Sheet-metal makers run panel benders in cells where a person still lifts each tray off the table, turns it, holds it to the machine and lays it back. The trays are oily and sharp, and the bender waits for the person. These users need a six-axis robot arm with a hollow wrist, on its own pedestal and with a gripper for trays, working two shifts a day.

A typical tray is 450 × 200 × 128 mm, weighs 2 kg, is open at the top and can be held only from inside. It must not drop if power or air fails. If control is lost at full speed and load, the three main axes must be stopped mechanically. Users also mount the arm on their own frames and fit their own tools, so both faces are given.

It is a middle-priced machine: cost matters, but downtime matters more. The maker is a machine builder with the usual machining, sheet-metal, welding, moulding and paint shops within reach, and foundries, forges, gear makers and drive suppliers to call on.

| Target | Value |
|---|---|
| Volume | 300 a year |
| Payload with gripper | 24 kg, centred up to 60 mm ahead of the tool face and 60 mm off its axis |
| Reach to wrist centre | 1,730 mm, all round |
| Speed | main axes 170°/s, wrist axes 360°/s |
| Repeatability | ±0.1 mm |
| Held tray | turns 270°, tips 90° |
| Mass, complete | 600 kg at most |
| Floor area | 850 × 1,000 mm at most |
| Arm's foot above floor | 450 ± 20 mm |
| Foot bolts | four M16 on a 335 mm square |
| Tool face | boss 62 × 5, bore 50, eight M4 on a 56 mm circle, one 4 mm pin hole |
| Surroundings | 5 to 40 °C, IP54 |
| Supply | 200 V three-phase, 2 kVA, from a separate cabinet; air at 5 bar |

## Design

### What 24 kg asks of each axis

I set the links at 760 mm from shoulder to elbow, then 200 up and 795 forward to the wrist, with the shoulder 150 ahead of axis 1. Reach is 150 + 760 + √(200² + 795²) = 1,730 mm.

The payload weighs 235 N. Stretched level, it acts up to 1.75 m from the shoulder: 411 N m. The links add about 727 N m, from estimated masses of 52, 30, 18 and 4 kg at 0.38, 0.85, 1.25 and 1.58 m. At the wrist the lever is √(160² + 60²) = 171 mm, so 40 N m.

| Axis | Static need, N m | Motor × ratio, before losses | Rated, N m | Speed, °/s |
|---|---|---|---|---|
| 1 swivel | none | 12 × 121 = 1,452 | 1,225 | 197 |
| 2 shoulder | 1,138 | 1,452 | 1,225 | 190 |
| 3 elbow | 378 | 6.4 × 105 = 672 | 510 | 210 |
| 4 roll | 47, with the forearm's hump | 1.27 × 84 = 107 | 54 | 410 |
| 5 bend | 41 | 1.27 × 80 = 102 | 60 | 410 |
| 6 twist | 14 | 1.27 × 50 = 64 | 35 | 620 |

The shoulder has only 7 % in hand at full stretch, and the cables, not counted here, take some of that. This decides much of what follows.

### Keeping weight off the shoulder

| Choice | Taken | Rejected, and why |
|---|---|---|
| Elbow drive | motor and reducer in the elbow | A rod from the shoulder takes the motor off the elbow and saves 8.4 kg × 9.81 × 0.76 m = 63 N m, but a parallelogram locks before 180° and the elbow turns 246° |
| Forearm | cast aluminium | Iron is 2.6 times as heavy; 7 kg more at 1.25 m uses up the reserve |
| Lower arm | closed iron box, 9 mm walls | The same walls left open have about 1/45 of the torsional stiffness (4A²t/s against st³/3) |
| Wrist motors | in the forearm, 275 and 355 mm from the bend axis, with belts | Concentric shafts from the elbow would fill the 50 mm passage |

Axes 1 and 2 use the same type of motor and of cycloidal reducer, so 300 arms use 600 alike. The reducers' main bearings are the joints' only bearings; their supplier must confirm the tilting loads.

### A 50 mm hole through roll and twist

Motor 4 sits beside the roll axis. A 50:1 strain wave unit and a 41:69 spur pair drive a hollow shaft. The pinion is split, and its halves are turned against each other until no play is left. The unit's 33 N m × 69/41 = 55.5 N m, less the gears' losses, sets the axis rating. The front crossed roller bearing sees about 213 N m of tilt at rest and an estimated 550 when the arm accelerates, or 2 × 550/0.11 = 10 kN on its rollers, against a rating of 40.3 kN.

Axis 5 uses a flat strain wave unit in the left cheek; a trunnion carries the right side. For axis 6, a strain wave unit with a 50 mm bore would be wider than the 96 mm wrist block. A 50:1 hypoid set with an 80 mm ring gear fits round the hollow flange. Its drive enters through the trunnion. The flange's front bearing carries 235 × 219.5/113.5 = 454 N at rest with its axis level, against 5.7 kN.

### Stopping a runaway arm

Axes 1, 2 and 3 bring an estimated 1,240, 1,060 and 330 J. Soft steel cups fold up and are then replaced:

- Axis 1: 40 kN × 35 mm = 1,400 J.
- Axis 2: 150 kN × 7.7 mm = 1,155 J.
- Axis 3: 27 kN × 13 mm = 350 J.

These energies leave out a motor that still drives. On axis 1 its peak torque adds up to 30 N m × 121 × 35/204 = 623 J before losses, which makes 1,863 J, a third more than the cup takes. By the same sum axis 2, with 30 N m × 121 × 7.7/131 = 213 J more at its front stop, brings about 1,270 J against 1,155 J, and axis 3, with 19 N m × 105 × 13/113 = 230 J more, 560 J against 350 J. The cups of all three axes must be sized again for motors that push at peak torque.

A fixed block on axis 1, 24 mm wide against a 24 mm screw head at radius 204, would stop the turret 6.8° short of 180° each way. A sliding block moves aside and leaves the whole turn free.

The shoulder cups have little stroke before the arm meets the turret, so they are stiff. Their 150 kN × 0.2 m puts 30 kN m into the pedestal, and I allow 10 more for shock. The 406 × 8 mm column then sees 40 kN m / 1.0 × 10⁶ mm³ = 40 MPa.

### Making 300 a year

| Pieces | Material | Process, and what it asks |
|---|---|---|
| Base | cast iron | sand casting; 1.2° draft, 4 mm stock |
| Turret, lower arm | ductile iron | sand casting; tougher where stops strike |
| Elbow, forearm, wrist, cable dome | aluminium A356 | sand casting, all but the wrist round cores |
| Pedestal | steel S235 | cut and welded; pads faced afterwards |
| Covers, panels | DC01, S235 | laser-cut flat |
| Belt covers, retainer, wrist covers | aluminium 6061-T6 | milled or turned |
| Gears, shafts, stop slide | 42CrMo4 | turned or milled after heat treatment; gear teeth hobbed last on ground seats |
| Buffers | S235 | turned |
| Gripper | aluminium 6061-T6 | turned, sawn or milled |

Die-casting tools for such large housings would not pay at 300 a year. Motors, reducers, the hypoid set, bearings, belts, seals and connectors are bought.

### Eleven lines over a full turn

Motor 1 stands on axis 1, so the cables go round it in a circular energy chain with a 75 mm bend. The 10 mm leads lie 5 mm outside its pitch line, at 80 mm, or eight diameters. The harness runs unbroken to motors 1 to 4. The leads of motors 5 and 6 twist most, so they plug in under the elbow's dome and can be changed alone.

### Holding the tray

Two 80 mm suction cups on long stems reach inside the tray. They hold 2 × 170 = 340 N against 20 N of weight, pulled straight. With the tray tipped 90° the weight pulls sideways, and only friction on the oily sheet holds it; that grip isn't shown yet and is to be tested at full acceleration. An ejector on the elbow makes the vacuum, and a non-return valve keeps it if air or power fails. The gripper's hub closes the flange's bore, so its hose hangs outside the wrist. That limits axis 5 to −110 to 0° and axis 6 to −30 to 270°.

### Building and servicing it

1. Weld the pedestal and face its pads.
2. Join base, harness, reducer 1 and turret; set them on the pedestal.
3. Add motor 1, the shoulder drive and the lower arm.
4. Build the elbow on the bench and bolt it on, then the forearm.
5. Set the wrist in the fork and fit its reducer, then flange, trunnion, motors and belts.
6. Lay the cables, close the covers, grease, fit the gripper and set the zeros.

Belts are tightened from outside, under their covers. The grease of axis 1 drains at the connector plate with the arm bolted down.

### Check against the brief

| Target | Verdict |
|---|---|
| Volume | suits the processes chosen |
| Payload | torque at standstill met on axes 3 to 6, by calculation; not yet shown on the shoulder, whose 1,138 of 1,225 N m rests on estimated masses, before cables: links and cables are to be weighed and the sum redone; the main reducers' tilting loads are still to be confirmed |
| Reach, all round | met: 1,730 mm, ±180° |
| Speed | met by motor speed and gearing: 190°/s and 410°/s at the slowest axes; lifting the full load at full stretch that fast takes 1,138 N m × 3.3 rad/s = 3.8 kW from a 2.5 kW motor, so it can only be brief and is to be tested |
| Repeatability | to be tested |
| Held tray | met: turns 300°, tips 110° |
| Tray kept on power or air loss | to be tested on oily sheet |
| Mechanical stops | not met yet: with their motors driving, axes 1, 2 and 3 bring up to 1,863, 1,270 and 560 J against 1,400, 1,155 and 350 J; to be tested with the resized cups |
| Mass | about 515 kg by estimate; to be weighed |
| Floor area | met: 740 × 880 mm |
| Foot height | met: 452 mm |
| Foot bolts, tool face | met: four M16 on a 335 mm square; boss 62 × 5, bore 50, eight M4 on a 56 mm circle, one 4 mm pin hole |
| 5 to 40 °C, IP54, two shifts | to be tested |
| 200 V, air at 5 bar | met: the motors are made for 200 V, the ejector for 5 bar |
| 2 kVA | to be tested; the motors' ratings add up to 7.7 kW and one full-speed lift takes 3.8 kW, so the working cycle decides, and its mean power must be worked out first |
| Cost | not costed |

A weak spot I accept: the outside hose, which costs wrist travel. The shoulder's small reserve stays open: if the weighed parts use it up, the lower arm must lose metal or axis 2 needs a larger reducer.

One I don't accept: a full-speed shoulder crash overloads reducer 2's main bearings, so that it must be replaced, and tilts reducer 1's with the same 30 kN m; if either set breaks, nothing else holds the arm up. The shoulder's cups must be softer and fold further, at a force that the supplier allows both reducers, which costs the shoulder some of its range. The model that follows still has the smaller cups on all three axes, and no arm is released with them.

design.py (build123d, millimetres) builds the pieces and their assembly, and ends with product, the parts list, where each made piece names the folder of its shop programs. Its other words: bodies: what moves as one, the first standing still; joins: how the copies of a body hold; joints: a tree, each at 0 in the pose drawn; stops: copies that meet at the end of a range; couples: gears, screws, belts and cables; followers: pushed along until they touch; cables: drawn only; order: each copy with the way it comes from, and how far; show: about six seconds of the product at work; stands: false if it is held, hung or bolted down; mounted: what a wall, door or bench holds; pushed: stays until it is moved on; yearly: how many are made in a year; spec: the ratings, loads, sizes and flows of such a product; drives: what moves each axis; tools: tool points with their payload. Part 1 of 5:

FILE: design.py
"""Six-axis hollow-wrist arm of a bending cell: 24 kg at 1730 mm, on its pedestal, with a suction gripper.

Each link has its own frame: x forward, y to the robot's left, z up, with the lower arm upright and the forearm level.
"""

import math
from collections import namedtuple
from functools import cache

from build123d import *


# ---------------------------------------------------------------- axes
SHOULDER_X, SHOULDER_Z = 150, 505
ARM_LENGTH = 760
ROLL_Z, FORE_LENGTH = 200, 795
FLANGE_X = 100
POSE = {"swivel": -120, "shoulder": 46, "elbow": -3, "roll": 0, "bend": -41, "twist": 120}
RANGE = {"swivel": (-180, 180), "shoulder": (-105, 155), "elbow": (-86, 160), "roll": (-200, 200), "bend": (-150, 150), "twist": (-455, 455)}

# ---------------------------------------------------------------- fits and screws
PLAY = 0.04  # taken off a pilot's diameter
TIGHT = 0.01  # taken off the steel bore that a bearing is pressed into
WARM_TIGHT = 0.04  # the same in aluminium, which outgrows the ring by as much at 60 C; these bearings have C3 play
SNUG = 0.01  # added to the journal that a bearing is pressed onto
NIP = 0.02  # a clamped bearing ring stands so far out of its seat
SHIM = 0.5  # the middle one of a set in steps of 0.02, from which the fitter chooses
BOND = 0.02  # added to the bore that a bearing is bonded into
LEAD, FINE_LEAD = 0.5, 0.3  # lead-in chamfers
EDGE_BREAK = 0.4  # the mill takes this off the cut edges that a hand meets, on pieces too large for the tumbler
DRAFT, STOCK = 1.2, 4  # of the castings: degrees, and metal for machining
G18, G14, G38 = (9.73, 0.907), (13.16, 1.337), (16.66, 1.337)  # ISO 228 pipe threads: diameter, pitch
M20, M25, M32 = (20, 1.5), (25, 1.5), (32, 1.5)  # IEC 60423 threads of cable glands
PITCH = {3: 0.5, 4: 0.7, 5: 0.8, 6: 1, 8: 1.25, 10: 1.5, 16: 2}
TAP_DRILL = {3: 2.5, 4: 3.3, 5: 4.2, 6: 5, 8: 6.8, 10: 8.5, 16: 14, G18[0]: 8.8, G14[0]: 11.8}
CLEAR = {3: 3.4, 4: 4.5, 5: 5.5, 6: 6.6, 8: 9, 10: 11, 16: 18}
CAP_HEAD = {3: (5.5, 2.5), 4: (7, 3), 5: (8.5, 4), 6: (10, 5), 8: (13, 6), 10: (16, 8), 16: (24, 14)}  # ISO 4762: head, key
COUNTERBORE = {3: 6.5, 4: 8, 5: 10, 6: 11, 8: 15}
POINT = math.tan(math.radians(20))  # a 140 degree drill's point, for each mm of radius

X, Y, Z = Vector(1, 0, 0), Vector(0, 1, 0), Vector(0, 0, 1)
ONTO_X, ONTO_Y = Rot(0, 90, 0), Rot(-90, 0, 0)  # turn z onto x, and onto y
FLIP = Rot(180, 0, 0)
ADD, CUT = Mode.ADD, Mode.SUBTRACT


# ---------------------------------------------------------------- outlines and features
def polar(r, angle, centre=(0, 0)):
    return centre[0] + r * math.cos(math.radians(angle)), centre[1] + r * math.sin(math.radians(angle))


def circle_of(count, diameter, start=0, centre=(0, 0)):
    return [polar(diameter / 2, start + 360 * k / count, centre) for k in range(count)]


def four(u, v, centre=(0, 0)):
    return [(centre[0] + a * u, centre[1] + b * v) for a, b in ((1, 1), (-1, 1), (-1, -1), (1, -1))]


def xy(points, z):
    return [Vector(u, v, z) for u, v in points]


def xz(points, y):
    return [Vector(u, y, v) for u, v in points]


def yz(points, x):
    return [Vector(x, u, v) for u, v in points]


def laid(place, points, z=0):
    return [(place * Pos(u, v, z)).position for u, v in points]


def aim(place, way=Z):
    return (place * Pos(way)).position - place.position


def closed(arcs):
    """A face from (start, middle, end) arcs with straight lines between them; a sharp corner has no middle."""
    edges = []
    for (a, middle, b), following in zip(arcs, arcs[1:] + arcs[:1]):
        if middle is not None:
            edges.append(Edge.make_three_point_arc(a, middle, b))
        if (following[0] - b).length > 1e-6:
            edges.append(Edge.make_line(b, following[0]))
    face = Face(Wire(edges))
    return face if face.normal_at().Z > 0 else -face


def outline(corners):
    """A face through corners (u, v) or (u, v, radius)."""
    points, arcs = [Vector(*c[:2]) for c in corners], []
    for k, (p, c) in enumerate(zip(points, corners)):
        if len(c) < 3 or not c[2]:
            arcs.append((p, None, p))
            continue
        a, b = (points[k - 1] - p).normalized(), (points[(k + 1) % len(points)] - p).normalized()
        half = math.acos(a.dot(b)) / 2
        leg = c[2] / math.tan(half)
        arcs.append((p + a * leg, p + (a + b).normalized() * (c[2] / math.sin(half) - c[2]), p + b * leg))
    return closed(arcs)


def wrapped(circles, grow=0):
    """The face that a band laid anticlockwise round circles (u, v, radius) shuts in; it runs hollow past a negative radius."""
    normals, arcs = [], []
    for a, b in zip(circles, circles[1:] + circles[:1]):
        normals.append(math.degrees(math.atan2(b[1] - a[1], b[0] - a[0]) - math.acos((a[2] - b[2]) / math.dist(a[:2], b[:2]))))
    for k, (u, v, r) in enumerate(circles):
        sweep = (normals[k] - normals[k - 1]) % 360 - 360 * (r < 0)
        arcs.append(tuple(Vector(*polar(r + grow, normals[k - 1] + sweep * f, (u, v))) for f in (0, 0.5, 1)))
    return closed(arcs)


def oblong(u0, u1, v0, v1, r=0):
    return outline([(u0, v0, r), (u1, v0, r), (u1, v1, r), (u0, v1, r)])


def window(centre, size, r=6):
    return oblong(centre[0] - size[0] / 2, centre[0] + size[0] / 2, centre[1] - size[1] / 2, centre[1] + size[1] / 2, r)


def moved(points, by):
    return [(u + by[0], v + by[1]) for u, v in points]


def disc(diameter, centre=(0, 0)):
    return Face(Wire.make_circle(diameter / 2, Plane(origin=(*centre, 0))))


def notch(radius, angle):
    """A zero mark in a rim, for a key gauge."""
    return wrapped([(*polar(r, angle), 1.5) for r in (radius - 0.5, radius + 4)])


def prism(face, plane, start, end, draft=0, edge=0):
    """The face drawn out from start to end along the plane's normal, with draft and a rounded edge at its end."""
    way = Z * (end - start)
    base = Pos(0, 0, start) * (face if end > start else -face)
    solid = Solid.extrude_taper(base, way, draft) if draft else Solid.extrude(base, way)
    if edge:
        solid = solid.fillet(edge, solid.faces().sort_by(Axis.Z)[-1 if end > start else 0].edges())
    return solid.transform_shape(plane.reverse_transform)


def upright(face, z0, z1, mode=ADD, **form):
    add(prism(face, Plane.XY, z0, z1, **form), mode=mode)


def across(face, y0, y1, mode=ADD, **form):
    """The face lies in x and z."""
    add(prism(face, Plane.XZ, -y0, -y1, **form), mode=mode)


def along(face, x0, x1, mode=ADD, **form):
    """The face lies in y and z."""
    add(prism(face, Plane.YZ, x0, x1, **form), mode=mode)


def parted(face, plane, low, parting, high, edge=0, mode=ADD):
    """The face lies on the parting, and is drawn out both ways with draft."""
    for end in (low, high):
        if end != parting:
            add(prism(face, plane, parting, end, DRAFT, edge), mode=mode)


def blend(radius, *near):
    """Rounds the seam that the last feature made, or the runs of edges nearest these points."""
    fillet([edges().sort_by_distance(p)[0] for p in near] or edges(Select.NEW), radius)


def taper(length):
    return abs(length) * math.tan(math.radians(DRAFT))


def turn(section, place=Pos(), mode=ADD):
    """Revolves corners (radius, height) about the z of the place."""
    revolve(place * (Plane.XZ * outline(section)), Axis(place.position, aim(place)), mode=mode)


def ring(bore, outside, z0, z1):
    return [(bore / 2, z0), (outside / 2, z0), (outside / 2, z1), (bore / 2, z1)]


# A stepped bore: its mouth (z points out of the metal) and steps (diameter, depth); "fit" marks a seat with a lead-in.
Bore = namedtuple("Bore", "mouth steps")


def mouth(point, way):
    return Plane(origin=point, z_dir=way).location


def bore(*bores):
    for place, steps in bores:
        section, top = [(0, 0)], 0
        for d, depth, *fit in steps:
            section += [(d / 2 + LEAD, -top), (d / 2, -top - LEAD)] if fit else [(d / 2, -top)]
            section.append((d / 2, -depth))
            top = depth
        turn(section + [(0, -top)], place, CUT)


# Like holes: mouths, the way out of the metal, diameter, depth of that diameter, kind, depth drilled, counterbore (diameter, depth), pitch.
Holes = namedtuple("Holes", "points way d depth kind drilled sink pitch", defaults=("plain", 0, None, 0))


def tapped(points, way, m, depth, drilled=0):
    return Holes(points, way, m, depth, "tap", drilled or depth + 3 * PITCH[m], None, PITCH[m])


def port(points, way, thread, depth, drilled):
    return Holes(points, way, thread[0], depth, "tap", drilled, None, thread[1])


def tapped_through(points, way, m, thickness, pitch=0):
    return Holes(points, way, m, thickness, "tap through", thickness, None, pitch or PITCH[m])


def clearance(points, way, m, thickness, sunk=0):
    return Holes(points, way, CLEAR[m], thickness, "through", thickness, (COUNTERBORE[m], sunk) if sunk else None)


def through(points, way, d, thickness):
    return Holes(points, way, d, thickness, "through", thickness)


def doweled(points, way, d, depth, pressed=False):
    """Reamed for a dowel pin, which is pressed in or slides."""
    return Holes(points, way, d - 0.02 if pressed else d + 0.02, depth, "ream", depth + 1)


def reamed_through(points, way, d, thickness):
    return Holes(points, way, d, thickness, "ream through", thickness)


def countersunk(points, way, m, thickness):
    return Holes(points, way, CLEAR[m], thickness, "through", thickness, (round(2.26 * m, 1), 0))


def drill(*groups):
    for h in groups:
        r = (TAP_DRILL[h.d] if h.kind == "tap" else h.d - 0.2 * (h.kind == "ream")) / 2
        section = [(0, 0), (h.d / 2, 0)]
        if h.sink:  # a counterbore, or a countersink if it has no depth
            section = [(0, 0), (h.sink[0] / 2, 0)] + ([(h.sink[0] / 2, -h.sink[1]), (h.d / 2, -h.sink[1])] if h.sink[1] else [(h.d / 2, (h.d - h.sink[0]) / 2)])
        section.append((h.d / 2, -h.depth))
        if h.drilled > h.depth:
            section += [(r, -h.depth), (r, -h.drilled)]
        section.append((0, -max(h.depth, h.drilled) - r * POINT * ("through" not in h.kind)))
        tool = Solid.revolve(Plane.XZ * outline(section), 360, Axis.Z)
        add([mouth(p, h.way) * tool for p in h.points], mode=CUT)


def heads(holes, lift=0):
    """Where the screws of these holes bear: lift above their mouths, or on the floors of their counterbores."""
    return [mouth(p + holes.way * (lift - (holes.sink[1] if holes.sink else 0)), holes.way) for p in holes.points]


def female(holes):
    return [{"male": False, "d": holes.d, "pitch": holes.pitch, "from": list(p), "to": list(p - holes.way * holes.depth)} for p in holes.points]


def male(d, pitch, length):
    return [{"male": True, "d": d, "pitch": pitch, "from": [0, 0, 0], "to": [0, 0, -length]}]


# ---------------------------------------------------------------- bought drives
# Servo motor: z = 0 is the flange's face, the shaft points to -z.
Servo = namedtuple("Servo", "flange plate body corner stator brake cap_d cap pilot pilot_h pcd screw shaft shaft_l key rotor_d large")
LARGE_MOTOR = Servo(130, 14, 114, 22, 105, 40, 76, 28, 110, 5, 145, 8, 22, 32, 6, 62, True)
ELBOW_MOTOR = LARGE_MOTOR._replace(stator=76)
WRIST_MOTOR = Servo(60, 6, 59, 17, 58, 32, 56, 22, 50, 3, 70, 4, 14, 15.5, 5, 28, False)
FLAT_PLUG = (9, 24, 28)  # keyed, for power, brake and encoder of a wrist motor

# Cycloidal reducer: z = 0 is the carrier's output face, the motor stands on z = MOTOR_SEAT.
Cycloid = namedtuple("Cycloid", "carrier pilot flange flange_z seat_z length pcd case_screw hub_screw cluster crank_r ratio")
LARGE_REDUCER = Cycloid(160, 186, 221, 20, 42, 62, 204, 10, 10, [(68, -24), (68, -8), (68, 8), (68, 24), (49, -11), (49, 11)], 43, 121)
ELBOW_REDUCER = Cycloid(118, 136, 159, 18, 34, 62, 147, 6, 8, [(48, -20), (48, 0), (48, 20), (32, 0)], 33, 105)
MOTOR_SEAT, HUB_RECESS, RIM_Z, CASE_SCREWS, HUB_PLATE = 100, 7, 9, 12, 25
DRAIN_D, DRAIN_BOSS, SUMP = 24, 4, 5  # under the middle of each carrier: a sump, and the boss of its plug
SUMP_RING, SUMP_RING_SEAT = (32, 3), 2.4  # the O-ring round the sump, inside the carrier's screws, and the depth of its seat
NIPPLE_RISE = 0.2  # on a face with draft, a grease nipple holds by its taper thread and stands clear
SWIVEL_Z, SHOULDER_Y, ELBOW_Y = 115, -115, -105  # the three output faces

# Strain wave unit: z = 0 is its output face.
Wave = namedtuple("Wave", "output body flange flange_z seat_z length pcd ratio")
ROLL_REDUCER = Wave(52, 70, 90, 3, 9, 34, 80, 50)
BEND_REDUCER = Wave(60, 85, 102, 25, 19, 25, 94, 80)  # its flange is cut down from 110 to go into the cheek
WAVE_OUTPUT_SCREWS = circle_of(6, 36, 30)
GENERATOR_WEB = 6  # an M5 screw draws the wave generator of reducer 4 by this web against the end of its motor's shaft

SWIVEL_UNIT = Pos(0, 0, SWIVEL_Z)  # in base and turret
SHOULDER_UNIT = Pos(SHOULDER_X, SHOULDER_Y, SHOULDER_Z) * ONTO_Y  # in the turret
ELBOW_UNIT = Pos(0, ELBOW_Y, 0) * ONTO_Y  # in the elbow
ARM_FOOT_UNIT, ARM_HEAD_UNIT = Pos(0, SHOULDER_Y, 0) * ONTO_Y * Rot(0, 0, -30), Pos(0, 0, ARM_LENGTH) * ELBOW_UNIT * Rot(0, 0, 30)
MOTOR_TURN = {"swivel": 45, "shoulder": 90, "elbow": 0}  # where the sockets point


def hub_pattern(unit):
    return [polar(r, 120 * k + a) for k in range(3) for r, a in unit.cluster]


def case_pattern(unit):
    return circle_of(CASE_SCREWS, unit.pcd, 15)


def motor_pattern(motor):
    return circle_of(4, motor.pcd, 45)


def case_bore(place, unit):
    """The reducer's seat, from the housing's rim to the motor's pilot."""
    steps = [(unit.flange + 2, unit.seat_z), (unit.pilot, unit.length + 2, "fit"), (unit.carrier - 30, 84), (LARGE_MOTOR.pilot, MOTOR_SEAT + 1, "fit")]
    if unit.carrier - 30 < LARGE_MOTOR.pilot:
        del steps[2]
    return Bore(place * Pos(0, 0, RIM_Z) * FLIP, [(d, z - RIM_Z, *fit) for d, z, *fit in steps])


def case_holes(place, unit, drilled=0):
    return tapped(laid(place, case_pattern(unit), unit.seat_z), -aim(place), unit.case_screw, 1.5 * unit.case_screw + 7, drilled)


def motor_holes(place, joint):
    return tapped(laid(place * Rot(0, 0, MOTOR_TURN[joint]), motor_pattern(LARGE_MOTOR), MOTOR_SEAT), aim(place), LARGE_MOTOR.screw, 13)


def hub_bore(place, unit):
    return Bore(place * Pos(0, 0, HUB_RECESS), [(unit.carrier, HUB_RECESS, "fit"), (SUMP_RING[0] + 2 * SUMP_RING[1], HUB_RECESS + SUMP_RING_SEAT), (DRAIN_D, HUB_RECESS + SUMP)])


def screw_seat(unit):
    """The ring that is faced for the heads of the carrier's screws."""
    return DRAIN_D, unit.carrier - 4


def hub_holes(place, unit):
    return clearance(laid(place, hub_pattern(unit), -HUB_PLATE), -aim(place), unit.hub_screw, HUB_PLATE)


def drain_hole(place):
    return tapped_through(laid(place, [(0, 0)], -HUB_PLATE - DRAIN_BOSS), -aim(place), 10, HUB_PLATE + DRAIN_BOSS - SUMP, 1)


def grease_hole(point, way, depth):
    return tapped([Vector(point)], way, 6, 8, depth)


# ---------------------------------------------------------------- pedestal
PLATE_T, COLUMN_D, COLUMN_WALL, COLUMN_H = 20, 406.4, 8, 400
PLATE_OUTLINE = [(370, -200), (370, 200), (170, 440), (-170, 440), (-370, 200), (-370, -200), (-170, -440), (170, -440)]
PLATE_CHAMFER = 1.5  # on both sides of each plate's rim
ANCHORS, ANCHOR_D = four(290, 0)[:2] + [(0, 370), (0, -370)], 22
FOOT_OPENING = COLUMN_D - 100
RIB_W, RIB_T = 185, 8
PAD_W, PAD_L, PAD_T, PAD_Y, PAD_PLATE = 100, 160, 12, 195, 15  # faced down to one plane after welding
DECK_Z = 2 * PLATE_T + COLUMN_H
BASE_Z = DECK_Z + PAD_T

# ---------------------------------------------------------------- base
FOOT_W, FOOT_T, BOLT_SQUARE, DATUM = 375, 30, 335, 200
PIN_D, PIN_L, PIN_SPAN, PIN_Y = 12, 30, 260, 170
PIN_LAND = 3.5  # of the second pin, a diamond pin, which takes up 0.06 of error in the span
RELIEF_W, RELIEF_H = 140, 6
DRUM_R, DRUM_H, DRUM_WALL, FLOOR_Z, POST_R = 190, 164, 9, (RELIEF_H, 28), 94
V_RING_D, V_RING_Z = 366, 159  # the seat of the seal between drum and turret
BOX_X, BOX_W, BOX_ROOM_W, BOX_Z, BOX_WALL = -312, 295, 264, (8, 139), 12
TOWER_X, TOWER_Y, TOWER_Z, TOWER_WALL, TOWER_FLOOR = (BOX_X, -256), (-70, 135), 206, 9, 139
PANEL_T, SHEET_T = 4, 2
FOOT_BOLTS = four(BOLT_SQUARE / 2, BOLT_SQUARE / 2)
FOOT_PINS = [(-PIN_SPAN / 2, -PIN_Y), (PIN_SPAN / 2, -PIN_Y)]
BASE_HOLD = circle_of(8, 320, 22.5)  # the base is screwed to its fixture here, and the holes are plugged
# The connector plate, seen from behind: x to the right, y up, z out.
BASE_PANEL = Plane(origin=(BOX_X, 0, sum(BOX_Z) / 2), x_dir=-Y, z_dir=-X).location
BASE_PANEL_SIZE = (BOX_W - 7, BOX_Z[1] - BOX_Z[0] - 3)
BASE_PANEL_SCREWS = [(u, v) for u in (-138, 0, 138) for v in (-58, 58)]
Inlet = namedtuple("Inlet", "at cut screws")  # the two differ in length, so that their cables can't be swapped
POWER_INLET, ENCODER_INLET = Inlet((-53, -2), (28, 74), [(0, -46), (0, 46)]), Inlet((-111, -2), (28, 50), [(0, -34), (0, 34)])
BASE_USER_AT, BASE_AIR_AT, BASE_DRAIN_AT = (4, -20), (-2, 30), (118, 44)
BLANK_AT, BLANK_SIZE, BLANK_SCREWS = (54, 23), (62, 44), four(26, 16)
OPTION_COVER = [(29, -61, 3), (122, -61, 3), (137, -46, 3), (137, 29, 3), (96, 29, 3), (96, 0, 3), (91, -5, 3), (29, -5, 3)]
OPTION_SCREWS, OPTION_CUT = [(35, -11), (35, -49), (102, 23), (128, -33)], (60, 24)
BOARD_AT, BOARD_SIZE, BOARD_T, BOARD_SCREWS, SPACER_L = (82, -28), (90, 44), 1.6, four(40, 17), 10
BOARD_SOCKET_X = 20
LID_AT = Pos(sum(TOWER_X) / 2, sum(TOWER_Y) / 2, TOWER_Z)
LID_SIZE = (TOWER_X[1] - TOWER_X[0] - 3, TOWER_Y[1] - TOWER_Y[0] - 3)
LID_SCREWS = four(20, 94)
BATTERY_SIZE = (34, 58, 40)
BATTERY_AT, BATTERY_SCREWS, BATTERY_WAY = Pos(sum(TOWER_X) / 2, 50, TOWER_FLOOR), [(0, -36), (0, 36)], (sum(TOWER_X) / 2, -35)
# The harness is one piece from the base's sockets to the motors' plugs, with a lead for each motor. Over axis 1 it lies in two layers in a circular energy chain,
# which carries its upper run itself and bends no lead tighter than 8 diameters. A strain relief insert in each end link grips every lead all round
LAYERS = {-5: {"user": 8, "elbow power": 9, "shoulder power": 10, "swivel power": 10, "swivel encoder": 5},  # from the chain's pitch line into its bend: the leads' diameters, from outside inward
          6: {"air": 8, "roll": 7, "bend": 7, "twist": 7, "elbow encoder": 5, "shoulder encoder": 5}}
CHAIN_R, CHAIN_BEND, CHAIN_W, CHAIN_H, CHAIN_WALL, CHAIN_BAR, CHAIN_LINKS, LINK_L, RELIEF_L = 149, 75, 52, 25, 3, 2, 30, 32, 14
CHAIN_START, CHAIN_END, CHAIN_RUNS = 210, 205, 205  # degrees: the fixed end in the base, the moving end in the turret, and both runs together, enough for 200 each way
CHAIN_FOLD, CHAIN_TOP = (CHAIN_START + CHAIN_END + POSE["swivel"] + CHAIN_RUNS) / 2, FLOOR_Z[1] + 2 * CHAIN_BEND + CHAIN_H
CHAIN_L = math.radians(CHAIN_RUNS) * CHAIN_R + math.pi * CHAIN_BEND
CHAIN_FOOT, CHAIN_FOOT_T, CHAIN_SCREWS = Rot(0, 0, CHAIN_START) * Pos(0, 0, FLOOR_Z[1]), 6, [(110, -18), (110, 18)]
ENTRY_ANGLE, ENTRY_ROWS = 170, ((10, 4), (-2, -7, -12))  # the leads of each layer rise through the turret's floor in staggered rows, so many degrees from the middle of their frame
Line = namedtuple("Line", "d layer r angle")
HARNESS = {}
for (layer, leads), rows in zip(LAYERS.items(), ENTRY_ROWS):
    sizes, room = list(leads.values()), CHAIN_W - 2 * CHAIN_WALL
    gap = (room - sum(sizes)) / len(sizes)
    HARNESS |= {name: Line(d, layer, CHAIN_R + room / 2 - sum(sizes[:k]) - d / 2 - (k + 0.5) * gap, ENTRY_ANGLE + rows[k % len(rows)]) for k, (name, d) in enumerate(leads.items())}
EARTH_AT, TERMINAL_T = Plane(origin=(-DRUM_R - 4, 0, 114), x_dir=Y, z_dir=-X).location, 0.8  # on a bare spot
# The grease of reducer 1 leaves by an elbow under its carrier, a tube through the post, and a capped outlet on the connector plate
DRAIN_DROP, DRAIN_TUBE_D, GROMMET_D = 14, 8, 14
DRAIN_ELBOW = Plane(origin=(0, 0, SWIVEL_Z - HUB_PLATE - DRAIN_BOSS), x_dir=-X, z_dir=-Z).location
DRAIN_WAY = mouth((-POST_R - 1.3, 0, DRAIN_ELBOW.position.Z - DRAIN_DROP), -X)
BASE_BORES = {"carrier": hub_bore(SWIVEL_UNIT, LARGE_REDUCER)}
BASE_HOLES = {
    "hold": tapped_through(xy(BASE_HOLD, FLOOR_Z[0]), -Z, 10, FLOOR_Z[1] - FLOOR_Z[0]),
    "bolts": clearance(xy(FOOT_BOLTS, 0), -Z, 16, FOOT_T),
    "pins": reamed_through(xy(FOOT_PINS, 0), -Z, PIN_D + 0.02, FOOT_T),
    "carrier": hub_holes(SWIVEL_UNIT, LARGE_REDUCER),
    "drain": drain_hole(SWIVEL_UNIT),
    "drain tube": through([DRAIN_WAY.position], -X, GROMMET_D, 15),
    "panel": tapped(laid(BASE_PANEL, BASE_PANEL_SCREWS), -X, 5, 10),
    "lid": tapped(laid(LID_AT, LID_SCREWS), Z, 4, 9),
    "battery": tapped_through(laid(BATTERY_AT, BATTERY_SCREWS), Z, 4, BOX_WALL),
    "chain": tapped(laid(CHAIN_FOOT, CHAIN_SCREWS), Z, 5, 13),
    "earth": tapped(laid(EARTH_AT, [(0, 0)]), -X, 5, 9),
    "battery lead": through(xy([BATTERY_WAY], TOWER_FLOOR), Z, 14, BOX_WALL),
}

# ---------------------------------------------------------------- turret
SKIRT_R, SKIRT_Z, TURRET_R, TURRET_TOP, TURRET_WALL = 229, (167, 186), 208, 297, 9
ARCH_R, ARCH_Z, GUTTER_Z = (119, 179), CHAIN_TOP + 2.5, 178  # the floor arches over the energy chain, and a gutter runs round it
TURRET_FLOOR = ARCH_Z + TURRET_WALL
ZERO_MARK_X, ZERO_MARK_W = -234, 24
RING_R, RING_FACE, SEAT_R, WEB_Y = 125, -22, 85, (-90, SHOULDER_Y + RIM_Z)
WEB_OUTLINE = [(SHOULDER_X, SHOULDER_Z, RING_R - 3), (-14, TURRET_TOP - 2, 14), (160, TURRET_TOP - 2, 14)]
WEB_FOOT_X = (-50, 176)  # under the deck the web goes on down to the seat of reducer 1
SEAL_TRACK = (2 * ARCH_R[1], 436)  # faced under the skirt for the V-ring and the dog
# The front wall: height, then its outer face at the web, in the middle and at its free edge.
FRONT_WALL = [(290, (171, -104), (200, 20), (144, 138)), (345, (203, -104), (222, 12), (178, 128)), (400, (231, -104), (243, -5), (222, 86)),
              (455, (259, -104), (263, -25), (256, 42)), (510, (269, -104), (271, -60), (270, -16))]
FRONT_WALL_T = 13
MARK_OUTLINE, MARK_Y = [(168, 620), (188, 620), (186, 672, 4), (170, 672, 4)], (-88, -104)
CABLE_BOX, CABLE_BOX_Z = [(-112, -250, 10), (144, -250, 14), (144, -120, 10), (-180, -100, 10)], 228
SIDE_PAD_X, SIDE_PAD_Y, SIDE_PAD_Z = (-64, 72), 211, (194, 290)
SIDE_PAD_HOLES = four(51, 31, (4, 243))
DECK_OPENING = [(0, 0, 88), (-30, 30, 86), (-109, 102, 24), (-146, 91, 17), (-174, 40, 14), (-170, -54, 14)]
COVER_EDGE = -42
TOP_COVER_SCREWS = [polar(198, a) for a in (108, 150, 180, 210)] + [(-104, -236), (-56, -236), (-56, -130)]
LEAD_GLANDS = {"power": (140, 76), "encoder": (119, 110)}  # where the leads of motor 2 go into the deck
SIDE_COVER = Plane(origin=((CABLE_BOX[0][0] + CABLE_BOX[1][0]) / 2, CABLE_BOX[0][1], (CABLE_BOX_Z + TURRET_TOP) / 2), x_dir=X, z_dir=-Y).location
SIDE_COVER_SIZE, SIDE_WINDOW = (228, 65), (198, 38)
SIDE_COVER_SCREWS = [(u, v) for u in (-106, 0, 106) for v in (-26, 26)]
SLEEVE_D, SLEEVE_AT, GLAND_D = 38, (106, -212), 46
TROUGH_DRAINS = [polar(194, a) for a in (-45, -15, 15, 45, 135, 225)]
# The harness comes up through a slot that passes all its plugs, and a split frame seals round the leads
ENTRY = Rot(0, 0, ENTRY_ANGLE) * Pos(CHAIN_R, 0, TURRET_FLOOR)
ENTRY_SIZE, ENTRY_SEAL, ENTRY_SLOT, ENTRY_SCREWS = (68, 112, 22), 10, (54, 86), four(20, 50)
CHAIN_HEAD, CHAIN_HEAD_T, CHAIN_STUDS, STUD_L = Rot(0, 0, CHAIN_END) * Pos(CHAIN_R, 0, ARCH_Z), 2, [(-15, -14), (15, -14)], 18  # the plate of the chain's moving end
BRACKET_T, BRACKET_X, BRACKET_Y, BRACKET_BEND, BRACKET_FOOT, BRACKET_BOLT = 6, -78, 30, 8, 46, (-106, 120)
BRACKET_TOP, BRACKET_HIP, BRACKET_WAIST, BRACKET_ARCH = (141, 172), (174, 76), 94, (88, 112)  # (half width, height)
BRACKET_EYE, BRACKET_EYE_D, BRACKET_FOOT_Y = (110, 140), 28, 146
BRACKET_BOLTS = [(BRACKET_BOLT[0], BRACKET_Y + s * BRACKET_BOLT[1]) for s in (1, -1)]
TURRET_BORES = {"swivel": case_bore(SWIVEL_UNIT, LARGE_REDUCER), "shoulder": case_bore(SHOULDER_UNIT, LARGE_REDUCER)}
TURRET_HOLES = {
    "swivel case": case_holes(SWIVEL_UNIT, LARGE_REDUCER),
    "swivel motor": motor_holes(SWIVEL_UNIT, "swivel"),
    "shoulder case": case_holes(SHOULDER_UNIT, LARGE_REDUCER, RING_FACE - SHOULDER_Y - LARGE_REDUCER.seat_z + 2),
    "shoulder motor": motor_holes(SHOULDER_UNIT, "shoulder"),
    "top cover": tapped(xy(TOP_COVER_SCREWS, TURRET_TOP), Z, 5, 10),
    "bracket": tapped(xy(BRACKET_BOLTS, TURRET_TOP), Z, 10, 19),
    "side cover": tapped(laid(SIDE_COVER, SIDE_COVER_SCREWS), -Y, 5, 10),
    "side pad": tapped(xz(SIDE_PAD_HOLES, SIDE_PAD_Y), Y, 8, 12, 14),
    **{f"{lead} gland": tapped_through(xy([LEAD_GLANDS[lead]], TURRET_TOP), Z, d, TURRET_WALL, pitch) for lead, (d, pitch) in (("power", M32), ("encoder", M20))},
    "entry": tapped_through(laid(ENTRY, ENTRY_SCREWS), Z, 5, TURRET_WALL),
    "chain": clearance(laid(CHAIN_HEAD, CHAIN_STUDS, TURRET_WALL), Z, 6, TURRET_WALL),
    "drains": through(xy(TROUGH_DRAINS, SKIRT_Z[0]), -Z, 6, GUTTER_Z - SKIRT_Z[0] + 2),
    "swivel grease": grease_hole((*polar(76, 225), SWIVEL_Z + MOTOR_SEAT), Z, 38),
    "shoulder grease": grease_hole((SHOULDER_X, SHOULDER_Y + 76, SHOULDER_Z + RING_R), Z, 60),
}

# ---------------------------------------------------------------- lower arm
# A closed box, against torsion, with the cable channel on its outer side.
# Rows: height, rear, front, inner face, outer edge, floor of the channel.
ARM_ROWS = [(0, -116, 116, -109, -170, -142), (75, -98, 103, -110, -180, -170), (150, -95, 86, -124, -210, -194), (225, -102, 73, -142, -245, -204),
            (300, -106, 60, -149, -259, -206), (375, -104, 49, -150, -259, -206), (450, -97, 44, -150, -259, -206), (525, -86, 49, -146, -258, -205),
            (600, -73, 63, -133, -222, -198), (675, -65, 73, -112, -178, -168), (750, -68, 70, -99, -141, -131)]
ARM_WALL, ARM_CORNER, ARM_COVER_Y = 12, 16, -254
ARM_BOX_WALL, CORE_WINDOWS, CORE_WINDOW_D = 9, [(-22, 276), (-26, 385), (-20, 520)], 38  # the box's core stands in these, under the cover
ARM_HUBS = [(ARM_FOOT_UNIT, (RING_R, 111, -175)), (ARM_HEAD_UNIT, (80, 67, -146))]  # radius, radius of the recess, rim
ARM_COVER_ROWS = ARM_ROWS[4:8]
ARM_COVER_SCREWS = [(x, row[0]) for row in ARM_COVER_ROWS for x in (row[1] + ARM_WALL / 2, row[2] - ARM_WALL / 2)]
CLIP_AT = [(-26, 320), (-24, 476)]
CLIP_FLOOR, SLEEVE_Y, CLIP_SCREWS = -208, -230, [(-30, 0), (30, 0)]
ARM_BORES = {"shoulder": hub_bore(ARM_FOOT_UNIT, LARGE_REDUCER), "elbow": hub_bore(ARM_HEAD_UNIT, ELBOW_REDUCER)}
ARM_HOLES = {
    "shoulder": hub_holes(ARM_FOOT_UNIT, LARGE_REDUCER),
    "elbow": hub_holes(ARM_HEAD_UNIT, ELBOW_REDUCER),
    "shoulder drain": drain_hole(ARM_FOOT_UNIT),
    "elbow drain": drain_hole(ARM_HEAD_UNIT),
    "cover": tapped(xz(ARM_COVER_SCREWS, ARM_COVER_Y), -Y, 5, 10),
    "clips": tapped_through(xz([(x + u, z) for x, z in CLIP_AT for u, _ in CLIP_SCREWS], CLIP_FLOOR), -Y, 5, 12),
}

# ---------------------------------------------------------------- elbow and roll axis
ELBOW_R, ELBOW_FACE, NECK_Y, MOTOR_WELL = 95, 38, -72, 172
NECK_OUTLINE = [(0, 0, ELBOW_R - 3), (272, 140, 20), (270, 185, 15), (150, 185, 15), (72, 140, -48)]
NECK_ROOM = [(116, -8, 10), (255, 116, 14), (255, 175, 10), (182, 175, 10), (182, 110, 10), (122, 106, 10), (82, 66, 10)]
CORNER_RIB, CORNER_RIB_Y = [(-20, 88), (-114, 85, 14), (-90, -10), (-60, 40)], -30
CASING_R, CASING_X, CHAMBER_R, CHAMBER_X = 78, 294, 66, (162, 268)
ROLL_MODULE, ROLL_TEETH, ROLL_GEAR_X = 2, (69, 41), (114, 130)
PINION_Y = ROLL_MODULE * sum(ROLL_TEETH) / 2
GEAR_CASE, GEAR_CASE_X, GEAR_COVER_T = [(0, ROLL_Z, 83), (PINION_Y, ROLL_Z, 56)], (111, 177), 10
GEAR_COVER_SCREWS = [polar(78, a, (0, ROLL_Z)) for a in (80, 130, 180, 230, 280)] + [polar(51, a, (PINION_Y, ROLL_Z)) for a in (-75, 0, 75)]
SIDE_BOX, SIDE_BOX_Y, SIDE_ROOM = (143, 293, ROLL_Z - 77, ROLL_Z + 77), -148, (166, 266, ROLL_Z - 60, ROLL_Z + 60)
DOME_H, DOME_WALL, DOME_FLANGE, SPOUT_ANGLE, SPOUT_L, SPOUT_D, SPOUT_Z = 54, 4, 6.5, 222, 108, 54, 28
DOME_AT = Plane(origin=((SIDE_BOX[0] + SIDE_BOX[1]) / 2, SIDE_BOX_Y, ROLL_Z), x_dir=X, z_dir=-Y).location
DOME_SIZE, DOME_BODY, DOME_SCREWS = (140, 144), (116, 120), [(59, 61), (-59, 61), (59, -61), (-64, 10), (10, -66)]
SPOUT = Rot(0, 0, SPOUT_ANGLE) * Pos(0, 0, SPOUT_Z) * ONTO_X
DOME_SPOT_FACE = 1.5  # the screws' heads bear on cut faces
DOME_HOLES = clearance(xy(DOME_SCREWS, DOME_FLANGE), Z, 5, DOME_FLANGE, DOME_SPOT_FACE)
# The leads of motors 5 and 6 twist with axis 4, and are changed on their own. Their sockets are clipped into a holder, and are plugged with the dome off
SOCKET_HOLDER = Plane(origin=(208, -95, 236), x_dir=X, z_dir=-Y).location
SOCKET_HOLDER_OUTLINE, SOCKET_HOLDER_T, SOCKET_HOLDER_SCREWS, LEDGE_T = (-33, 33, -15, 22), 16, [(-28, 17), (28, 17)], 13
WRIST_SOCKETS = {"twist": (-13, 0), "bend": (13, 0)}
USER_PANEL = Plane(origin=(148, ELBOW_FACE + 2, 60), x_dir=(*polar(1, 41)[:1], 0, polar(1, 41)[1]), z_dir=Y).location
USER_PANEL_SIZE, USER_WINDOW, USER_PANEL_SCREWS = (100, 66), (80, 44), four(44, 27)
USER_AT, AIR_AT, GLAND_AT = (26, -8), (5, 13), (-23, -4)  # the gland's hole passes a plug of 26, and then the smaller two beside the leads that are in
EJECTOR_Y, EJECTOR_SIZE, EJECTOR_SCREWS, EJECTOR_PORTS = -118, (80, 46, 18), [(-34, 0), (34, 0)], {"air": (-18, 0), "vacuum": (18, 0)}  # on the cable box's rear wall
EJECTOR_AT = Plane(origin=(SIDE_BOX[0] + taper(EJECTOR_Y), EJECTOR_Y, ROLL_Z), x_dir=Z, z_dir=(*polar(1, 180 + DRAFT), 0)).location
PASSAGE = 50
Key = namedtuple("Key", "width length middle floor")  # DIN 6885: along its shaft, and from its axis
ROLL_BEARING, ROLL_BEARING_X = (90, 130, 16, 107), CASING_X - 16  # bore, outside, width, and the diameter between the rings
TAIL_BEARING, TAIL_BEARING_X = (60, 78, 10, 68), 143
ROLL_SEAL, TAIL_SEAL, CHAMBER_SEAL = (100, 115, 8), (60, 75, 8), (62, 78, 8)  # the last keeps the gears' grease from the cables
CHAMBER_CLIP, CHAMBER_CLIP_W, SEAL_BOSS = (81, 2.65), 4.5, (96, 6)  # a circlip in a boss backs that seal: its DIN 472 groove, its width, and the boss
RETAINER_T, SHAFT_END, TUBE_D, ROLL_KEY = 12, 318, CHAMBER_SEAL[0], Key(5, 20, 128, TAIL_BEARING[0] / 2 - 3)
MOTOR_PAD_D = 84
MOTOR_PAD_WALL = 10.5  # between motor 4 and the bore of its reducer; the motor's screw holes end blind in it
MOUNT_X, MOUNT_Y, MOUNT_W, MOUNT_Z = (167, 235), 48, 24, (ROLL_Z + 40, ROLL_Z + 86)  # two pads across the casing, for the user's equipment
ROLL_UNIT = Pos(132, PINION_Y, ROLL_Z) * ONTO_X  # reducer 4 in the elbow
ROLL_MOTOR = Pos(GEAR_CASE_X[1], PINION_Y, ROLL_Z) * ONTO_X
RETAINER_SCREWS = circle_of(8, 143, 22.5)
ROOT_SCREWS, ROOT_PIN = [polar(38, side + a) for side in (0, 180) for a in (-26, 0, 26)], polar(38, 270)  # y, z; their pull is centred on the axis
ROOT_DOWEL = (6, 16)
WIRE_R, WIRE_SLOT_W, WIRE_SLOT_ANGLES = 36.5, 10.5, (74, 106)  # passes the flat plugs of motors 5 and 6
WIRE_WAYS = [polar(WIRE_R, a) for a in (78, 102)]
ELBOW_BORES = {
    "reducer": case_bore(ELBOW_UNIT, ELBOW_REDUCER),
    "motor well": Bore(mouth((0, ELBOW_FACE, 0), Y), [(MOTOR_WELL, ELBOW_FACE - ELBOW_Y - MOTOR_SEAT)]),
    "roll bearing": Bore(mouth((CASING_X, 0, ROLL_Z), X), [(ROLL_BEARING[1] + 0.06, ROLL_BEARING[2] + SHIM - NIP, "fit"), (118, CASING_X - CHAMBER_X[1] + 1)]),
    "gear": Bore(mouth((GEAR_CASE_X[0], 0, ROLL_Z), -X), [(146, 23), (TAIL_BEARING[1] - WARM_TIGHT, CHAMBER_X[0] + SEAL_BOSS[1] - GEAR_CASE_X[0] + 1, "fit")]),
    "pinion": Bore(mouth((GEAR_CASE_X[0], PINION_Y, ROLL_Z), -X), [(92, 30), (ROLL_REDUCER.body, GEAR_CASE_X[1] - GEAR_CASE_X[0] - MOTOR_PAD_WALL, "fit"), (WRIST_MOTOR.pilot, GEAR_CASE_X[1] - GEAR_CASE_X[0] + 1, "fit")]),
}
ELBOW_HOLES = {
    "case": case_holes(ELBOW_UNIT, ELBOW_REDUCER),
    "motor": motor_holes(ELBOW_UNIT, "elbow"),
    "retainer": tapped(yz([(u, v + ROLL_Z) for u, v in RETAINER_SCREWS], CASING_X), X, 5, 11),
    "gear cover": tapped(yz(GEAR_COVER_SCREWS, GEAR_CASE_X[0]), -X, 4, 10),
    "roll reducer": tapped(laid(ROLL_UNIT, circle_of(8, ROLL_REDUCER.pcd), ROLL_REDUCER.seat_z), -X, 4, 10),
    "roll motor": tapped(laid(ROLL_MOTOR, motor_pattern(WRIST_MOTOR)), X, WRIST_MOTOR.screw, 7.2, 8.3),
    "dome": tapped(laid(DOME_AT, DOME_SCREWS), -Y, 5, 11),
    "panel": tapped(laid(USER_PANEL, USER_PANEL_SCREWS), Y, 4, 8),
    "holder": tapped(laid(SOCKET_HOLDER, SOCKET_HOLDER_SCREWS), -Y, 4, 10.2, 11.5),
    "mounts": tapped(xy([(x, side * MOUNT_Y) for x in MOUNT_X for side in (1, -1)], MOUNT_Z[1]), Z, 6, 12),
    "ejector": tapped(laid(EJECTOR_AT, EJECTOR_SCREWS), aim(EJECTOR_AT), 4, 9),
    "elbow grease": grease_hole((taper(ELBOW_Y + 76) - ELBOW_R - NIPPLE_RISE, ELBOW_Y + 76, 0), -X, ELBOW_R - 52),
    "outlet": grease_hole((ROLL_GEAR_X[0] + 10, *polar(GEAR_CASE[1][2], -38, GEAR_CASE[1][:2])), Vector(0, *polar(1, -38)), 12),
    "roll grease": grease_hole((122, 0, ROLL_Z + GEAR_CASE[0][2]), Z, 12),
}

# ---------------------------------------------------------------- forearm; its frame lies at the wrist centre
FORE_OUTLINE = [(0, 0, 60), (-330, -180, 300), (-436, 100, 20), (-469, 66, 16), (-469, 0, 16), (-425, 2, 18), (-310, -212, -220)]
FORE_W, CHEEK_Y, POCKET_Y, FORE_RIM, COVER_T, COVER_WALL = 182, 65, 72, 8, 10, 3
FORE_FACE = FORE_W / 2 - COVER_T
ROOT_X, ROOT_R, ROOT_PLATE = (CASING_X + RETAINER_T + 2 - FORE_LENGTH, SHAFT_END - FORE_LENGTH), 77, 14
ROOT_FLOOR = ROOT_X[1] + ROOT_PLATE
CHIN = [(-360, -90), (-360, 100), (-387, 100), (-387, -2), (ROOT_X[0], -90)]  # cut away under the root
FORK_GAP = [(90, -CHEEK_Y), (90, CHEEK_Y), (-105, CHEEK_Y, 60), (-193, 46, 40), (-193, -46, 40), (-105, -CHEEK_Y, 60)]
TUNNEL = [(-52, -52, 48), (52, -52, 48), (52, 28.5, 8), (-52, 28.5, 8)]
MOTOR_ROOM, MOTOR_ROOM_Y = [(ROOT_FLOOR, 33, 5), (-200, 33, 5), (-200, 93, 8), (-295, 113, 40), (-436, 114, 12), (ROOT_FLOOR, 86, 8)], 64
BELT_PITCH, PULLEY_TEETH, BELT_W, PULLEY_W, PULLEY_Y = 5, 24, 9, 12, 75.5  # HTD 5M
BELT_TEETH, BELT_ANGLE = {"bend": 134, "twist": 166}, {"bend": 166, "twist": 168.5}
BELT_SPAN = {joint: (teeth - PULLEY_TEETH) * BELT_PITCH / 2 for joint, teeth in BELT_TEETH.items()}
MOTOR_AT = {joint: polar(BELT_SPAN[joint], BELT_ANGLE[joint]) for joint in BELT_SPAN}
SIDE = {"bend": 1, "twist": -1}
MOTOR_WINDOW, PLUG_WINDOW, MOTOR_PLATE_T = (70, 64), (40, 44), 4
FORE_HOLD = four(28, 24)  # round each plug's window: the forearm is screwed to its fixture here, through the motor's window
MOTOR_PLATE = [(-54, -31, 4), (54, -31, 4), (54, 24, 4), (30, 31, 4), (-30, 31, 4), (-54, 24, 4)]
MOTOR_PLATE_SLOTS, SLOT_TRAVEL = [(u, v) for u in (-44, 44) for v in (-12, 18)], 8
PULL_HOLES = [(-48, 3), (48, 3)]  # a spring balance hooks in here to set the belt's tension
BEND_FACE = 50
BEND_UNIT = Pos(0, BEND_FACE, 0) * ONTO_Y * Rot(0, 0, -BELT_ANGLE["bend"])  # reducer 5 in the forearm
BEND_BOSS_R, BEND_BOSS_Y = 52, 58
CHEEK_STEP_Y, CHEEK_STEP_R = (68.5, 75), (84, 100)  # the right cheek steps out, 3 clear of the wrist as it is cast: its inner and outer face
CHEEK_BEARING, CHEEK_BEARING_Y = (70, 85, 7, 76.5), 68
ROOT_BORE, ROOT_WASHER, WASHER_SEAT, WASHER_SEAT_AT = 58, (8.4, 15, 1.6), 56, 22.5  # the screws' seats are faced from behind, through the bore
ROOT_SLOT, ROOT_SLOT_END = window((0, 37.5), (34, 13), 5.4), ROOT_FLOOR + 16  # it lies open behind all of the roll shaft's slot that a plug takes
FORE_EDGE = wrapped(FORE_OUTLINE, -FORE_RIM / 2).outer_wire()
FORE_COVER_SCREWS = [(p.X, p.Y) for p in FORE_EDGE.positions([(k + 0.5) / 14 for k in range(14)])]
BACK_SLOPE = math.degrees(math.atan2(-FORE_OUTLINE[1][1], -FORE_OUTLINE[1][0]) + math.acos((FORE_OUTLINE[1][2] - FORE_OUTLINE[0][2]) / math.hypot(*FORE_OUTLINE[1][:2])))  # square to the straight of the back
HOSE_CLIP_Y, HOSE_CLIP_AT = 62, 180  # two tapped holes in the back, beside the fork, for the user's hose clips
HOSE_CLIP = polar(HOSE_CLIP_AT, BACK_SLOPE + 90, polar(FORE_OUTLINE[0][2] + taper(FORE_FACE - HOSE_CLIP_Y), BACK_SLOPE))
FORE_BORES = {
    "root": Bore(mouth((ROOT_X[0], 0, 0), -X), [(ROLL_SEAL[0], ROOT_X[1] - ROOT_X[0], "fit"), (ROOT_BORE, ROOT_FLOOR - ROOT_X[0] + STOCK)]),
    "bend": Bore(mouth((0, POCKET_Y, 0), Y), [(BEND_REDUCER.flange + 1, POCKET_Y - BEND_FACE - BEND_REDUCER.seat_z), (BEND_REDUCER.body, POCKET_Y - BEND_BOSS_Y + 1, "fit")]),
    "cheek": Bore(mouth((0, -CHEEK_STEP_Y[1], 0), -Y), [(CHEEK_BEARING[1] - WARM_TIGHT, CHEEK_STEP_Y[1] - CHEEK_STEP_Y[0] + 1, "fit")]),
}
FORE_HOLES = {
    "root": clearance(yz(ROOT_SCREWS, ROOT_X[1]), -X, 8, ROOT_PLATE),
    "root pin": doweled(yz([ROOT_PIN], ROOT_X[1]), -X, ROOT_DOWEL[0], ROOT_DOWEL[1] / 2 + 1),
    **{f"{joint} clip": tapped(xz([HOSE_CLIP], side * HOSE_CLIP_Y), (xz([polar(1, BACK_SLOPE)], side * taper(1))[0]).normalized(), 6, 10) for joint, side in SIDE.items()},
    "bend reducer": tapped_through(laid(BEND_UNIT, circle_of(8, BEND_REDUCER.pcd), BEND_REDUCER.seat_z), Y, 4, 11),
    **{f"{joint} plate": tapped_through(xz([(x + u, z + v) for u, v in MOTOR_PLATE_SLOTS], SIDE[joint] * POCKET_Y), Y * SIDE[joint], 4, POCKET_Y - MOTOR_ROOM_Y) for joint, (x, z) in MOTOR_AT.items()},
    **{f"{joint} hold": clearance(xz(moved(FORE_HOLD, MOTOR_AT[joint]), -side * POCKET_Y), -Y * side, 6, POCKET_Y - MOTOR_ROOM_Y) for joint, side in SIDE.items()},
    **{f"{joint} cover": tapped(xz(FORE_COVER_SCREWS, side * FORE_FACE), Y * side, 4, 9) for joint, side in SIDE.items()},
}

# ---------------------------------------------------------------- wrist
WRIST_W, WRIST_CORNER, WRIST_BACK, WRIST_FACE, WRIST_PARTING = 96, 16, -56, 43, -30
LUG_R, OUTPUT_SEAT, LEFT_LUG, RIGHT_LUG, SIDE_COVER_Y = 42, 38, 53, -57.5, -65.5
NOSE_D, NOSE_END, NOSE_FLANGE, NOSE_FLANGE_T, NOSE_SCREWS = 82, 84, 105, 6, circle_of(4, 95, 45)

BACK_COVER_T, BACK_SCREWS, BACK_DOWELS = 13, four(32, 40), [(41, -28), (-41, 28)]
DOWEL_D, DOWEL_L = 3, 10
TWIST_MODULE, TWIST_TEETH, TWIST_GEAR_Y, HYPOID_RATIO, HYPOID_ANGLE = 1, 45, (54, 59.5), 50, 143
HYPOID_AT = polar(TWIST_MODULE * TWIST_TEETH, HYPOID_ANGLE)
GEAR_LUG = [(0, 0, LUG_R), (*HYPOID_AT, 33)]
GEAR_POCKET, GEAR_POCKET_Y, ACCESS_D = [(0, 0, 30), (*HYPOID_AT, 25.5)], -50.5, 47
SIDE_COVER_PATTERN = [polar(37.3, a) for a in (80, 20, 320, 260, 210)] + [polar(29, a, HYPOID_AT) for a in (140, 85)]
SIDE_COVER_DOWELS = [polar(37.3, a) for a in (50, 235)]
TWIST_BEARING, TWIST_BEARING_X, WRIST_BORE = (60, 76, 8, 69), 50, 70
SPIGOT_END = TWIST_BEARING_X - SHIM  # a shim on each ring takes up the bearing's width tolerance
FLANGE_SEAL, BACK_SEAL = (65, 75, 8), (70, 78, 5)
BACK_BEARING, BACK_SEAL_DEPTH = (70, 85, 7, 76.5), 12.3  # it bears the ring gear's tooth force
# The trunnion is screwed to the side cover and runs in the right cheek. The input shaft runs in it in a double-row bearing, whose load centres lie 16 apart,
# the outer one 3 from the belt's middle. The lip seal sits on the gears' side, on a track wider than the journal; a wall between the two is the shoulder of both.
TRUNNION_PILOT, TRUNNION_FLANGE, TRUNNION_Y, TRUNNION_SCREWS = 48, 75, (60, 74.5), circle_of(6, 59, HYPOID_ANGLE)[1:]
INPUT_BEARING, INPUT_BEARING_Y, INPUT_SEAL, INPUT_WALL_D = (20, 32, 10, 24.5), 65, (24, 32, 4), 29
# The hypoid pinion runs in two angular-contact bearings, back to back in a steel cartridge: their load centres lie 27 apart, and the mesh 9 before the first.
# A shim between the inner rings sets their preload, one under the cartridge the pinion's depth, and one on each side of the ring gear the backlash.
PINION_BEARING, PINION_BEARING_Y = (10, 30, 9, 20), (38.5, 48.5)
CARTRIDGE_D, CARTRIDGE_FLANGE, CARTRIDGE_FLANGE_T, CARTRIDGE_SCREWS = 33, 50, 2.5, circle_of(3, 42, HYPOID_ANGLE)
TWIST_HUB_Y, TWIST_HUB_D, END_WASHER = (58, 62), 38, (14, 1.5)
RING_GEAR_D, RING_GEAR_X, RING_SEAT_D, RING_SEAT_X = 80, (-55, -42.5), 58, (-69, -46)
RING_KEY, TWIST_KEY = Key(4, 16, sum(RING_SEAT_X) / 2, RING_SEAT_D / 2 - 2.5), Key(3, 4, sum(TWIST_HUB_Y) / 2, PINION_BEARING[0] / 2 - 1.8)
PULLEY_KEY = Key(WRIST_MOTOR.key, 10, PULLEY_Y + PULLEY_W / 2, WRIST_MOTOR.shaft / 2 - 3)
# The tool flange: bore 50, boss 62 x 5, eight M4 and one 4 H7 on a circle of 56.
FLANGE_D, BOSS_D, BOSS_H, TOOL_PCD = 76, 62, 5, 56
TOOL_SCREWS, TOOL_PIN = circle_of(8, TOOL_PCD, 22.5), polar(TOOL_PCD / 2, 180)
BEND_OUTPUT = Pos(0, BEND_FACE, 0) * ONTO_Y * Rot(0, 0, 120 - HYPOID_ANGLE)  # in the wrist; its screws pass on both sides of the cartridge
BACK_FACE = Plane(origin=(WRIST_BACK, 0, 0), x_dir=Y, z_dir=-X).location
WRIST_BORES = {
    "flange": Bore(BACK_FACE, [(RING_GEAR_D + 2, RING_GEAR_X[1] + 1 - WRIST_BACK), (WRIST_BORE, TWIST_BEARING_X + 1 - WRIST_BACK)]),
    "output": Bore(mouth((0, LEFT_LUG, 0), Y), [(BEND_REDUCER.output, LEFT_LUG - BEND_FACE, "fit")]),
    "access": Bore(mouth((0, GEAR_POCKET_Y, 0), -Y), [(ACCESS_D, OUTPUT_SEAT - GEAR_POCKET_Y)]),
    "pinion": Bore(mouth((HYPOID_AT[0], GEAR_POCKET_Y, HYPOID_AT[1]), -Y), [(CARTRIDGE_D, 0.5 - GEAR_POCKET_Y - PINION_BEARING_Y[0], "fit"), (18, 30)]),
}
WRIST_HOLES = {
    "nose": tapped(yz(NOSE_SCREWS, WRIST_FACE), X, 5, 11),
    "back cover": tapped(laid(BACK_FACE, BACK_SCREWS), -X, 4, 8.5, 10),
    "output": clearance(laid(BEND_OUTPUT, WAVE_OUTPUT_SCREWS), Y, 6, BEND_FACE - OUTPUT_SEAT),
    "side cover": tapped(xz(SIDE_COVER_PATTERN, RIGHT_LUG), -Y, 3, 7, 8),
    "cartridge": tapped(xz(moved(CARTRIDGE_SCREWS, HYPOID_AT), GEAR_POCKET_Y), -Y, 3, 8),
    "grease": grease_hole((0, 0, -WRIST_W / 2 - NIPPLE_RISE), -Z, 15),
    "outlet": grease_hole((0, 0, WRIST_W / 2 + NIPPLE_RISE), Z, 15),
    "side dowels": doweled(xz(SIDE_COVER_DOWELS, RIGHT_LUG), -Y, DOWEL_D, DOWEL_L / 2, True),
    "back dowels": doweled(laid(BACK_FACE, BACK_DOWELS), -X, DOWEL_D, DOWEL_L / 2, True),
}

# ---------------------------------------------------------------- end stops
OVERRUN = 1  # degrees from the end of a range to its stop
SHOULDER_OVERRUN = (0.5, 0.75)  # behind and in front: the lower arm has to stand still before it reaches the turret's deck
STOP_AT = {joint: (low - OVERRUN, high + OVERRUN) for joint, (low, high) in RANGE.items()}
STOP_AT["shoulder"] = (RANGE["shoulder"][0] - SHOULDER_OVERRUN[0], RANGE["shoulder"][1] + SHOULDER_OVERRUN[1])
# Each buffer is a cup of soft steel that folds up in a crash, and is then replaced. With 24 kg at full reach and speed, axes 1, 2 and 3 bring
# 1240, 1060 and 330 J, rotors and fall included; their cups take 1400, 1150 and 350 J, at 40, 150 and 27 kN.
Buffer = namedtuple("Buffer", "d wall height")
SWIVEL_BUFFER, SHOULDER_BUFFER, ELBOW_BUFFER, BUFFER_FLOOR, BUFFER_SCREW = Buffer(20, 2.5, 56), Buffer(40, 3.5, 30), Buffer(20, 2, 24), 3, 6
# Axis 1: the head of an M16 screw under the skirt is the dog. It pushes a slide, with a buffer on each end, against one end of its slot or the other, so that the turret has its whole turn.
# A second dog in one of the spare seats shortens the range in steps of 30 degrees.
DOG_R, DOG_ANGLES, DOG_BOSS_R, DOG_BOSS_Z = 204, (0, 30, -30, 60, -60), 17, 204
DOG_SEATS = [polar(DOG_R, angle) for angle in DOG_ANGLES]
SLIDE_X, SLIDE_Z, SLIDE_L, SLIDE_PLAY, NOSE_X, NOSE_Z, NOSE_W = (-246, -218), (141, 163), 48, 0.3, -192, 151, 24  # in the base
SLIDE_TRAVEL = round((NOSE_W + CAP_HEAD[16][0]) / 2 + DOG_R * math.sin(math.radians(OVERRUN)), 1)
SLOT_END = SLIDE_L / 2 + SWIVEL_BUFFER.height + SLIDE_TRAVEL
STOP_BOSS_X, STOP_BOSS_Y, LIP_Y, LIP_Z = (-260, -205), 142, 55, NOSE_Z - 2  # the dog passes over the slot's front lip
